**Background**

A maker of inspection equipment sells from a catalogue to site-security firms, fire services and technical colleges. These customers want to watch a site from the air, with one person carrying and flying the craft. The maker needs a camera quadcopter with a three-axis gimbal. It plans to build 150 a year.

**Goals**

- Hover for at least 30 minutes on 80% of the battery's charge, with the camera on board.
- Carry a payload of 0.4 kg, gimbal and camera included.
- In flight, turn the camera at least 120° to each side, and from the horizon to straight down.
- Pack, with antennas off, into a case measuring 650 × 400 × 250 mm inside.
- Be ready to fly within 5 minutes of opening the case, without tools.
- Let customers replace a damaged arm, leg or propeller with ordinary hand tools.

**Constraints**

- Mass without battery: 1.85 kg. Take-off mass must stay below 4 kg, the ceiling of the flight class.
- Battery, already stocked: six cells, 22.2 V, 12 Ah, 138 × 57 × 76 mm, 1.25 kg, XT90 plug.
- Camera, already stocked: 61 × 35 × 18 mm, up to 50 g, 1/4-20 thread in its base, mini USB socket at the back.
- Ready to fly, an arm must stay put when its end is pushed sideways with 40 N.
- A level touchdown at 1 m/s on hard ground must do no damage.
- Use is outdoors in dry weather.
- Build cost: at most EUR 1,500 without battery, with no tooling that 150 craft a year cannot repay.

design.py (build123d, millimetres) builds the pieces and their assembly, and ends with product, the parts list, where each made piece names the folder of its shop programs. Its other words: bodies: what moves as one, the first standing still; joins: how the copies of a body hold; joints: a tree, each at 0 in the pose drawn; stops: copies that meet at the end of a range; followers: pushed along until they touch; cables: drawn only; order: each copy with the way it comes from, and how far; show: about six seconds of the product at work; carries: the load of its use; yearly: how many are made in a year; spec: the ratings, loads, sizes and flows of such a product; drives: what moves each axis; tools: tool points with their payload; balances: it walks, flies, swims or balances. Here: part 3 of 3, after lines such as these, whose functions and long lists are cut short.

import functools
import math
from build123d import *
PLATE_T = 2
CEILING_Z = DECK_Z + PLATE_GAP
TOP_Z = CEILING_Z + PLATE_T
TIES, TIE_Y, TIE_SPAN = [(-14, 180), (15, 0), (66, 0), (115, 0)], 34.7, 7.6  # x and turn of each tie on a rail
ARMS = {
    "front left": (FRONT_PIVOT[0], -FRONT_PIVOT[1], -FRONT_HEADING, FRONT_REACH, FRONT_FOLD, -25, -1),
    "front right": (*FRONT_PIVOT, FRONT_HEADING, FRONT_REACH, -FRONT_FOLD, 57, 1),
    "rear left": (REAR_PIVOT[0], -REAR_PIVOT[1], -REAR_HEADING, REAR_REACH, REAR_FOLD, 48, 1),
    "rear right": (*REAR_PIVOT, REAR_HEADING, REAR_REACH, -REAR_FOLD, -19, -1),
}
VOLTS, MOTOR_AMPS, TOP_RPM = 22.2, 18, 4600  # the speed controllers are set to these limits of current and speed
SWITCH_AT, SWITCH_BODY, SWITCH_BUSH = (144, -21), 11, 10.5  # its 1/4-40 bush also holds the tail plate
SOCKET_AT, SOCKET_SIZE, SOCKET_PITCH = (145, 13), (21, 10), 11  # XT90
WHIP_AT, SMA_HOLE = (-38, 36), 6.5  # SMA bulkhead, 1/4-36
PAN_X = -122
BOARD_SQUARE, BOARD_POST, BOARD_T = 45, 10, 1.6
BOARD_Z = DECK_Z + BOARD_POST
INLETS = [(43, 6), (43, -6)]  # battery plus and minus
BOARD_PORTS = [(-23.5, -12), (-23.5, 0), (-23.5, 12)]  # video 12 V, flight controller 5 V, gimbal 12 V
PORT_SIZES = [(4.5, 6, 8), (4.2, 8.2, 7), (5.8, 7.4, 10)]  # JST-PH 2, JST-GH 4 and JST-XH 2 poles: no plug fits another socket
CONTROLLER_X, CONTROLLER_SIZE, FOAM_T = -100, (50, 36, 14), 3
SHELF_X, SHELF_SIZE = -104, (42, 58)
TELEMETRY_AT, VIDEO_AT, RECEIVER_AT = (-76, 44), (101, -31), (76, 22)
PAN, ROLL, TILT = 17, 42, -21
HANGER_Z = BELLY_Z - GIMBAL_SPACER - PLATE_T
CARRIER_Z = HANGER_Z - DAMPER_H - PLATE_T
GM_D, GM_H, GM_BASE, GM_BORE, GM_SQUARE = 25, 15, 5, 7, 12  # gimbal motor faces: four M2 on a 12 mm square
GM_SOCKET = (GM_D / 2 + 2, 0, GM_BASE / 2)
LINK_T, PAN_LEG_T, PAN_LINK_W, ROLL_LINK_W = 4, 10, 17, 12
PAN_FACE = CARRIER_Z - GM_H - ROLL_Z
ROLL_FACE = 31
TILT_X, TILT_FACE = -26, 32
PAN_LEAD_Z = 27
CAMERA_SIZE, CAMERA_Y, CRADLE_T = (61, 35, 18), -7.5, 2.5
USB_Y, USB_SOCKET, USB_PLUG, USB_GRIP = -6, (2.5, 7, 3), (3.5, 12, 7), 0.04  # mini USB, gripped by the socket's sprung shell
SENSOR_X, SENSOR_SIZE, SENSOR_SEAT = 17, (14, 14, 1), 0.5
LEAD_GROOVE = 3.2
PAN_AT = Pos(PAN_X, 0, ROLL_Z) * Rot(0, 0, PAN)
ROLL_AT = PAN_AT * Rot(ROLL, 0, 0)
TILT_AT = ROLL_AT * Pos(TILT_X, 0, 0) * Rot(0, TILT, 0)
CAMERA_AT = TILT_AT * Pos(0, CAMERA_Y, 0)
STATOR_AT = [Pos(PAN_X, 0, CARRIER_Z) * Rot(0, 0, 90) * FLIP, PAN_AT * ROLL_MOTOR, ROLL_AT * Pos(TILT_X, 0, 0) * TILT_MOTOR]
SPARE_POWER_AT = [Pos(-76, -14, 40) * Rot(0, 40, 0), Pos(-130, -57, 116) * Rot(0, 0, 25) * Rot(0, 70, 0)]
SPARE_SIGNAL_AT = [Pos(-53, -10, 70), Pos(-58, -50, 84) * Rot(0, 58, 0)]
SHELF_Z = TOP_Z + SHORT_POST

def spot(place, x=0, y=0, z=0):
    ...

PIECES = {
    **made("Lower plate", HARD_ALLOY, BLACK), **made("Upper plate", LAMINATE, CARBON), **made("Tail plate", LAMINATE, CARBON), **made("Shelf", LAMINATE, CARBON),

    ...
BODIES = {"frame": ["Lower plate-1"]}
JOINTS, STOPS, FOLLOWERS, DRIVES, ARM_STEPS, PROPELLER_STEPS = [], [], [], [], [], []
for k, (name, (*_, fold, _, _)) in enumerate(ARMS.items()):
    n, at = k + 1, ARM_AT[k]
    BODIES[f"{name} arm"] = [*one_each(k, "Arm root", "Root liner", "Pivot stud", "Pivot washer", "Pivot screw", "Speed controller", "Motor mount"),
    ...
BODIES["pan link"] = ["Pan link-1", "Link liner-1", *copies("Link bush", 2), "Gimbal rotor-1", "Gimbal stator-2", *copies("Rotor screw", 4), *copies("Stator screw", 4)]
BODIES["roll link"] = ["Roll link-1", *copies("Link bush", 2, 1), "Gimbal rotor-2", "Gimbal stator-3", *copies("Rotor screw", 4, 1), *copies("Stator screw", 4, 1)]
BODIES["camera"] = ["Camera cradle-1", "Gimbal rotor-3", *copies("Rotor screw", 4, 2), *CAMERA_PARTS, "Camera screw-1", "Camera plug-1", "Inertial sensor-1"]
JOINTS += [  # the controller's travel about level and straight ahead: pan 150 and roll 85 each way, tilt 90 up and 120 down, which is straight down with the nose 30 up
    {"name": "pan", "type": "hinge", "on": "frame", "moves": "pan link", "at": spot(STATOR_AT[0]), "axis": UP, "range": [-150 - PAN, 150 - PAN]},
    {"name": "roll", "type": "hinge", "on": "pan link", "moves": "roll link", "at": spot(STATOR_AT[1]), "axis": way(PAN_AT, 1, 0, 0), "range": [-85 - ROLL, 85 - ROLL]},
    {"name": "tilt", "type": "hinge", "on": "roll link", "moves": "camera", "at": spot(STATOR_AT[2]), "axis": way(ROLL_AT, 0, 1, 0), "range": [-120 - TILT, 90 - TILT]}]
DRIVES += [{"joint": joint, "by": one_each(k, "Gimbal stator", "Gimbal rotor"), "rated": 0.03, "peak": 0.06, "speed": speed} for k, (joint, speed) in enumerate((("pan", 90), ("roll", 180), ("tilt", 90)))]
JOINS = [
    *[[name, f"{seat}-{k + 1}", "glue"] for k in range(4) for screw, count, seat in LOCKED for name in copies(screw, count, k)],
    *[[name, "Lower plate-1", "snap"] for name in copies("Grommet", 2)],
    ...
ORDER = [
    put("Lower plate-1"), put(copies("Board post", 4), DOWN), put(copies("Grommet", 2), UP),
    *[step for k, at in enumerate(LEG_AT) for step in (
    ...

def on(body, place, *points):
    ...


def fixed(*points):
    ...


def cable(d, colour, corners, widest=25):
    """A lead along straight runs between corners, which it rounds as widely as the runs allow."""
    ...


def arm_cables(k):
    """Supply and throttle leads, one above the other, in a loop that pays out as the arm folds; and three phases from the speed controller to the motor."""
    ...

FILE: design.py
def pan_way(dy):
    """From the gimbal controller down the pan motor's hollow shaft and back under the pan link."""
    z = GIMBAL_PORT_Z + 1
    return fixed((GIMBAL_OUT_X, dy, z), (PAN_X, dy, z)) + on("pan link", PAN_AT, (0, dy, PAN_FACE - LINK_T - 5), (20, dy, PAN_FACE - LINK_T - 5))


def roll_way(row):
    """On through the pan link's leg, and forward through the roll motor's hollow shaft."""
    back, dy = ROLL_FACE + LINK_T + 6, row * LEAD_PITCH
    return pan_way(dy - LEAD_PITCH / 2) + on("pan link", PAN_AT, (20, dy, PAN_LEAD_Z), (back, dy, PAN_LEAD_Z), (back, dy, 0)) + on("roll link", ROLL_AT, (9, 0, -dy))


def tilt_way(side):
    """On over or under the roll link, and in through the tilt motor's hollow shaft to the cradle's grooves."""
    out, z = TILT_FACE + LINK_T + 3.5, side * LEAD_PITCH / 2
    return (roll_way(-side) + on("roll link", ROLL_AT, (9, 16, side * LEAD_PITCH), (-2, TILT_FACE - 3, side * 9), (-10, out, side * 7), (-16, out, z), (TILT_X, out, z))
            + on("camera", TILT_AT, (0, GROOVE_Y, z)))


def main_lead(pole, colour, aft, ahead):
    """From the XT90, along the right rail beside the battery, to the power board. Under the compass, plus and minus are sleeved together until just above their pads."""
    pin, y, (x_in, y_in) = SOCKET_AT[0] + pole * SOCKET_PITCH / 2, TIE_Y - 1.85 * pole, INLETS[pole < 0]
    return cable(3.6, colour, fixed((pin, SOCKET_AT[1], TOP_Z + 2), (pin, SOCKET_AT[1], aft[0][2]), *aft, (124, y, RAIL_Z), (-24, y, RAIL_Z), *ahead,
                                    (PAN_X + x_in, 2 * pole, ahead[-1][2] - 2), (PAN_X + x_in, y_in, BOARD_Z + BOARD_T)), 12)


def arming_lead(core, colour):
    """From the flight controller along the left rail, and in a bight up to the switch."""
    x, y, low = -93.3 + core / 2, core / 2 - TIE_Y, 143 + core / 2
    return cable(1, colour, fixed((x, -PORT_Y, PORT_Z), (x, y - 2, PORT_Z), (x - 1, y - 2, 164), (-40, y, RAIL_Z), (119, y, RAIL_Z), (135, y + 7, low),
                                  (SWITCH_AT[0], SWITCH_AT[1] + core, low), (SWITCH_AT[0], SWITCH_AT[1] + core, CEILING_Z - SWITCH_BODY)), 8)


FRONT_LOOP, REAR_LOOP = [(-137, 47), (-137, 61)], [(-60, 44), (-32, 33)]  # 64 mm or more from a front plug to its root; folded, it needs 48
PORT_X, PORT_Y, PORT_Z = CONTROLLER_X - CONTROLLER_SIZE[0] / 2 - 1.5, CONTROLLER_SIZE[1] / 2 + 1.5, TOP_Z + FOAM_T + CONTROLLER_SIZE[2] / 2
PLUG_X, PLUG_Z = PAN_X + BOARD_PORTS[0][0], [BOARD_Z + BOARD_T + size[2] for size in PORT_SIZES]
GIMBAL_IN_X, GIMBAL_OUT_X, GIMBAL_PORT_Z = PAN_X - 33.5, PAN_X - 10.5, CARRIER_Z + PLATE_T + 3.5
RAIL_Z, LEAD_PITCH, GROOVE_Y = CEILING_Z - 1.9, 1.4, TILT_FACE - GM_H - LEAD_GROOVE + 0.8
USB_X, SENSOR_Z = (CAMERA_SIZE[0] + USB_PLUG[0]) / 2, -CAMERA_SIZE[2] / 2 - CRADLE_T - 2

# Rails
#   22.2 V (25.2 V full), 15 A hovering, 72 A at most: six-cell pack (not fitted) > XT90 > 12 AWG pair > shunt on the power board. Unplugging it isolates everything.
#   5 V, 1 A: converter U1 > JST-GH > flight controller, which feeds satellite receiver, telemetry radio, control receiver and arming switch.
#   12 V, 3 A: converter U2 > JST-XH > gimbal controller (2.1 A with three motors stalled and the camera on); > JST-PH > video transmitter (0.25 A). 0.5 A is left for the spare leads.
#   There is no main fuse, which would drop the craft; the converters limit their own current, and the flight controller lands on a low battery.
#   Apart from the battery, speed controller and phase wires, each lead has several cores and is drawn as one
# Drives and inputs
#   Each rotor motor: XT30 > 18 AWG pair > 35 A speed controller in the root > three phases. Throttle: grey lead from the flight controller.
#   The controller governs full throttle to 4600 rpm and limits the winding to 18 A (0.5 N m); it then takes 14 A from the pack, and never more than 18.
#   Pan, roll and tilt motors, 0.6 A each, with their encoders: one lead each from the gimbal controller, for roll and tilt through the hollow shafts, to the socket on the stator.
#   Gimbal commands: serial lead from the flight controller to the gimbal controller; it carries the pilot's pan and tilt, the landing pose and the motors' enable.
#   Inertial sensor under the cradle, and camera (5 V and video, by its USB plug): one lead each from the gimbal controller; video goes on from there to the transmitter.
#   Current and voltage sense: power board > flight controller, in the 5 V lead. Arming switch and radio kill: flight controller inputs that block all throttle outputs and the gimbal's enable.
CABLES = [
    main_lead(1, "red", [(136, 26, 162)], [(-55, 6, 164)]), main_lead(-1, "black", [(135, 33, 145)], [(-38, 26, 159), (-55, 9, 159)]),
    *[lead for k in range(4) for lead in arm_cables(k)],
    # flight controller: supply, satellite receiver, telemetry and its coaxial lead, control receiver, arming switch
    cable(1.8, "dark red", fixed((PLUG_X, 0, PLUG_Z[1]), (PLUG_X, 0, PORT_Z), (PORT_X, 0, PORT_Z)), 10),
    cable(1.6, "black", fixed((SHELF_X - 19.5, 8, SHELF_Z + 5), (PORT_X - 10, 8, SHELF_Z + 5), (PORT_X - 10, 8, PORT_Z), (PORT_X, 8, PORT_Z))),
    cable(1.2, "black", fixed((-94.5, PORT_Y, PORT_Z), (-94.5, 33, PORT_Z), (-98, 33, 166.5), (-98, TELEMETRY_AT[1], 166.5), (TELEMETRY_AT[0] - 14.5, TELEMETRY_AT[1], 166.5))),
    cable(1.8, "black", fixed((TELEMETRY_AT[0] + 14.5, TELEMETRY_AT[1] + 4, 166.5), (-56, TELEMETRY_AT[1] + 4, 166.5), (-48, WHIP_AT[1], 166.5), (WHIP_AT[0] - 4.5, WHIP_AT[1], 166.5))),
    cable(1.4, "grey", fixed((-95.5, -PORT_Y, PORT_Z), (-95.5, -32, PORT_Z), (-95, -32, 159), (-60, -11, 153), (-60, -11, 126), (-35, 16, 128),
                              (RECEIVER_AT[0] - 35, RECEIVER_AT[1] + 6, 128), (RECEIVER_AT[0] - 19.5, RECEIVER_AT[1] + 6, 128)), 8),
    arming_lead(1, "white"), arming_lead(-1, "red"),
    # video transmitter: supply and video
    cable(1.6, "dark red", fixed((PLUG_X, -11, PLUG_Z[0]), (PLUG_X, -11, 161), (-100, -12, 161), (-64, -12, 150), (-64, -6, 124), (-15, -6, 127), (50, -36, 127), (VIDEO_AT[0] - 23, -36, 128)), 8),
    cable(1.2, "yellow", fixed((GIMBAL_OUT_X, -10, GIMBAL_PORT_Z), (-75, -10, GIMBAL_PORT_Z), (-45, -28, 120), (50, -40, 128), (VIDEO_AT[0] - 23, -40, 128))),
    # gimbal: supply, commands, pan motor, roll motor, tilt motor, camera, inertial sensor
    cable(1.8, "dark red", fixed((PLUG_X, 12, PLUG_Z[2]), (PLUG_X, 12, 164), (-163, 10, 164), (-163, 10, GIMBAL_PORT_Z), (GIMBAL_IN_X, 10, GIMBAL_PORT_Z))),
    cable(1.4, "grey", fixed((PORT_X, -4, PORT_Z), (-149, -4, PORT_Z), (-149, -4, 165), (-163, -8, 156), (-163, -8, GIMBAL_PORT_Z), (GIMBAL_IN_X, -8, GIMBAL_PORT_Z)), 8),
    cable(1.4, "black", fixed((GIMBAL_OUT_X, 11, GIMBAL_PORT_Z), (PAN_X - 2, 11, GIMBAL_PORT_Z + 1), (PAN_X, 22, GIMBAL_PORT_Z + 3)) + on("frame", STATOR_AT[0], (22, *GM_SOCKET[1:]), GM_SOCKET)),
    cable(1.4, "black", pan_way(1.5 * LEAD_PITCH) + on("pan link", PAN_AT, (20, 5, 30), (24, 21, 12)) + on("pan link", STATOR_AT[1], (21, *GM_SOCKET[1:]), GM_SOCKET), 6),
    cable(1.4, "black", roll_way(0) + on("roll link", ROLL_AT, (9, TILT_FACE - 9, 0), (3, TILT_FACE - GM_SOCKET[2], 0)) + on("roll link", STATOR_AT[2], GM_SOCKET), 6),
    cable(1.2, "black", tilt_way(1) + on("camera", TILT_AT, (USB_X, GROOVE_Y, 0), (USB_X, CAMERA_Y + USB_Y + USB_PLUG[1] / 2, 0)), 6),
    cable(1.2, "black", tilt_way(-1) + on("camera", TILT_AT, (0, GROOVE_Y, SENSOR_Z - 5), (SENSOR_X, 10, SENSOR_Z), (SENSOR_X, CAMERA_Y + SENSOR_SIZE[1] / 2, SENSOR_Z)), 6),
    cable(1.6, "red", fixed((PLUG_X, -13, PLUG_Z[0]), (PLUG_X, -14, 164), (-110, -14, 164), (-95, 14, 160), (-63, 12, 152), (-63, 4, 118), (-68, -12, 80)) + on("frame", SPARE_POWER_AT[0], (0, 0, 12), (0, 0, 0))),
    cable(1.6, "red", fixed((GIMBAL_OUT_X, -13.5, GIMBAL_PORT_Z), (-116, -13.5, GIMBAL_PORT_Z)) + on("frame", SPARE_POWER_AT[1], (0, 0, 12), (0, 0, 0))),
    cable(1, "white", fixed((PORT_X, -7, PORT_Z), (-142.5, -7, PORT_Z), (-142.5, -7, 167), (-100, -7, 167), (-58, -7, 153), (-58, 10, 116), (-53, -10, 95)) + on("frame", SPARE_SIGNAL_AT[0], (0, 0, 0)), 6),
    cable(1, "white", fixed((PORT_X, -9, PORT_Z), (-142.5, -9, PORT_Z), (-142.5, -9, 167), (-90, -12, 167), (-57, -14, 158), (-57, -14, 114), (-48, -46, 104)) + on("frame", SPARE_SIGNAL_AT[1], (0, 0, 10), (0, 0, 0)), 6),
    # the control receiver's two aerials, with their sleeved tips
    cable(1.2, "black", fixed((62, RECEIVER_AT[1] - 11, 127), (63, -6, 124), (63, -7, 54), (57, -11, 12), (3, -49, 3))),
    cable(2.6, "black", fixed((3, -49, 3), (-5, -55, 2))),
    cable(1.2, "black", fixed((66, RECEIVER_AT[1] + 11, 127), (68, 42, 124), (76, 56, 60), (62, 66, 28), (15, 104, 4))),
    cable(2.6, "black", fixed((15, 104, 4), (8, 110, 2))),
]

SPIN = 1800
product = {
    "name": "Folding camera quadcopter",
    "yearly": 150,
    "pieces": PIECES,
    "bodies": BODIES,
    "joins": JOINS,
    "joints": JOINTS,
    "stops": STOPS,
    "followers": FOLLOWERS,
    "drives": DRIVES,
    "tools": [{"on": "Hanger plate-1", "at": [PAN_X, 0, HANGER_Z], "payload_kg": 0.4}, {"on": "Camera cradle-1", "at": spot(CAMERA_AT), "payload_kg": 0.05}],  # the 0.4 kg includes the gimbal
    "balances": True,
    "cables": CABLES,
    "order": ORDER,
    "carries": [{"on": ["Battery pad-1", "Battery rest-1"], "newtons": 12.3}],  # the 1250 g battery
    "show": [{"move": {**{f"{name} rotor": arm[6] * SPIN * (i + 1) for name, arm in ARMS.items()}, "pan": pan - PAN, "roll": roll - ROLL, "tilt": tilt - TILT}, "seconds": 1.25, "steady": True}
             for i, (pan, roll, tilt) in enumerate(((0, 0, 0), (-80, -15, -20), (10, 0, -60), (85, 15, -20), (0, 0, 0)))],
    "spec": {"grams": 1850, "volts": VOLTS},
}
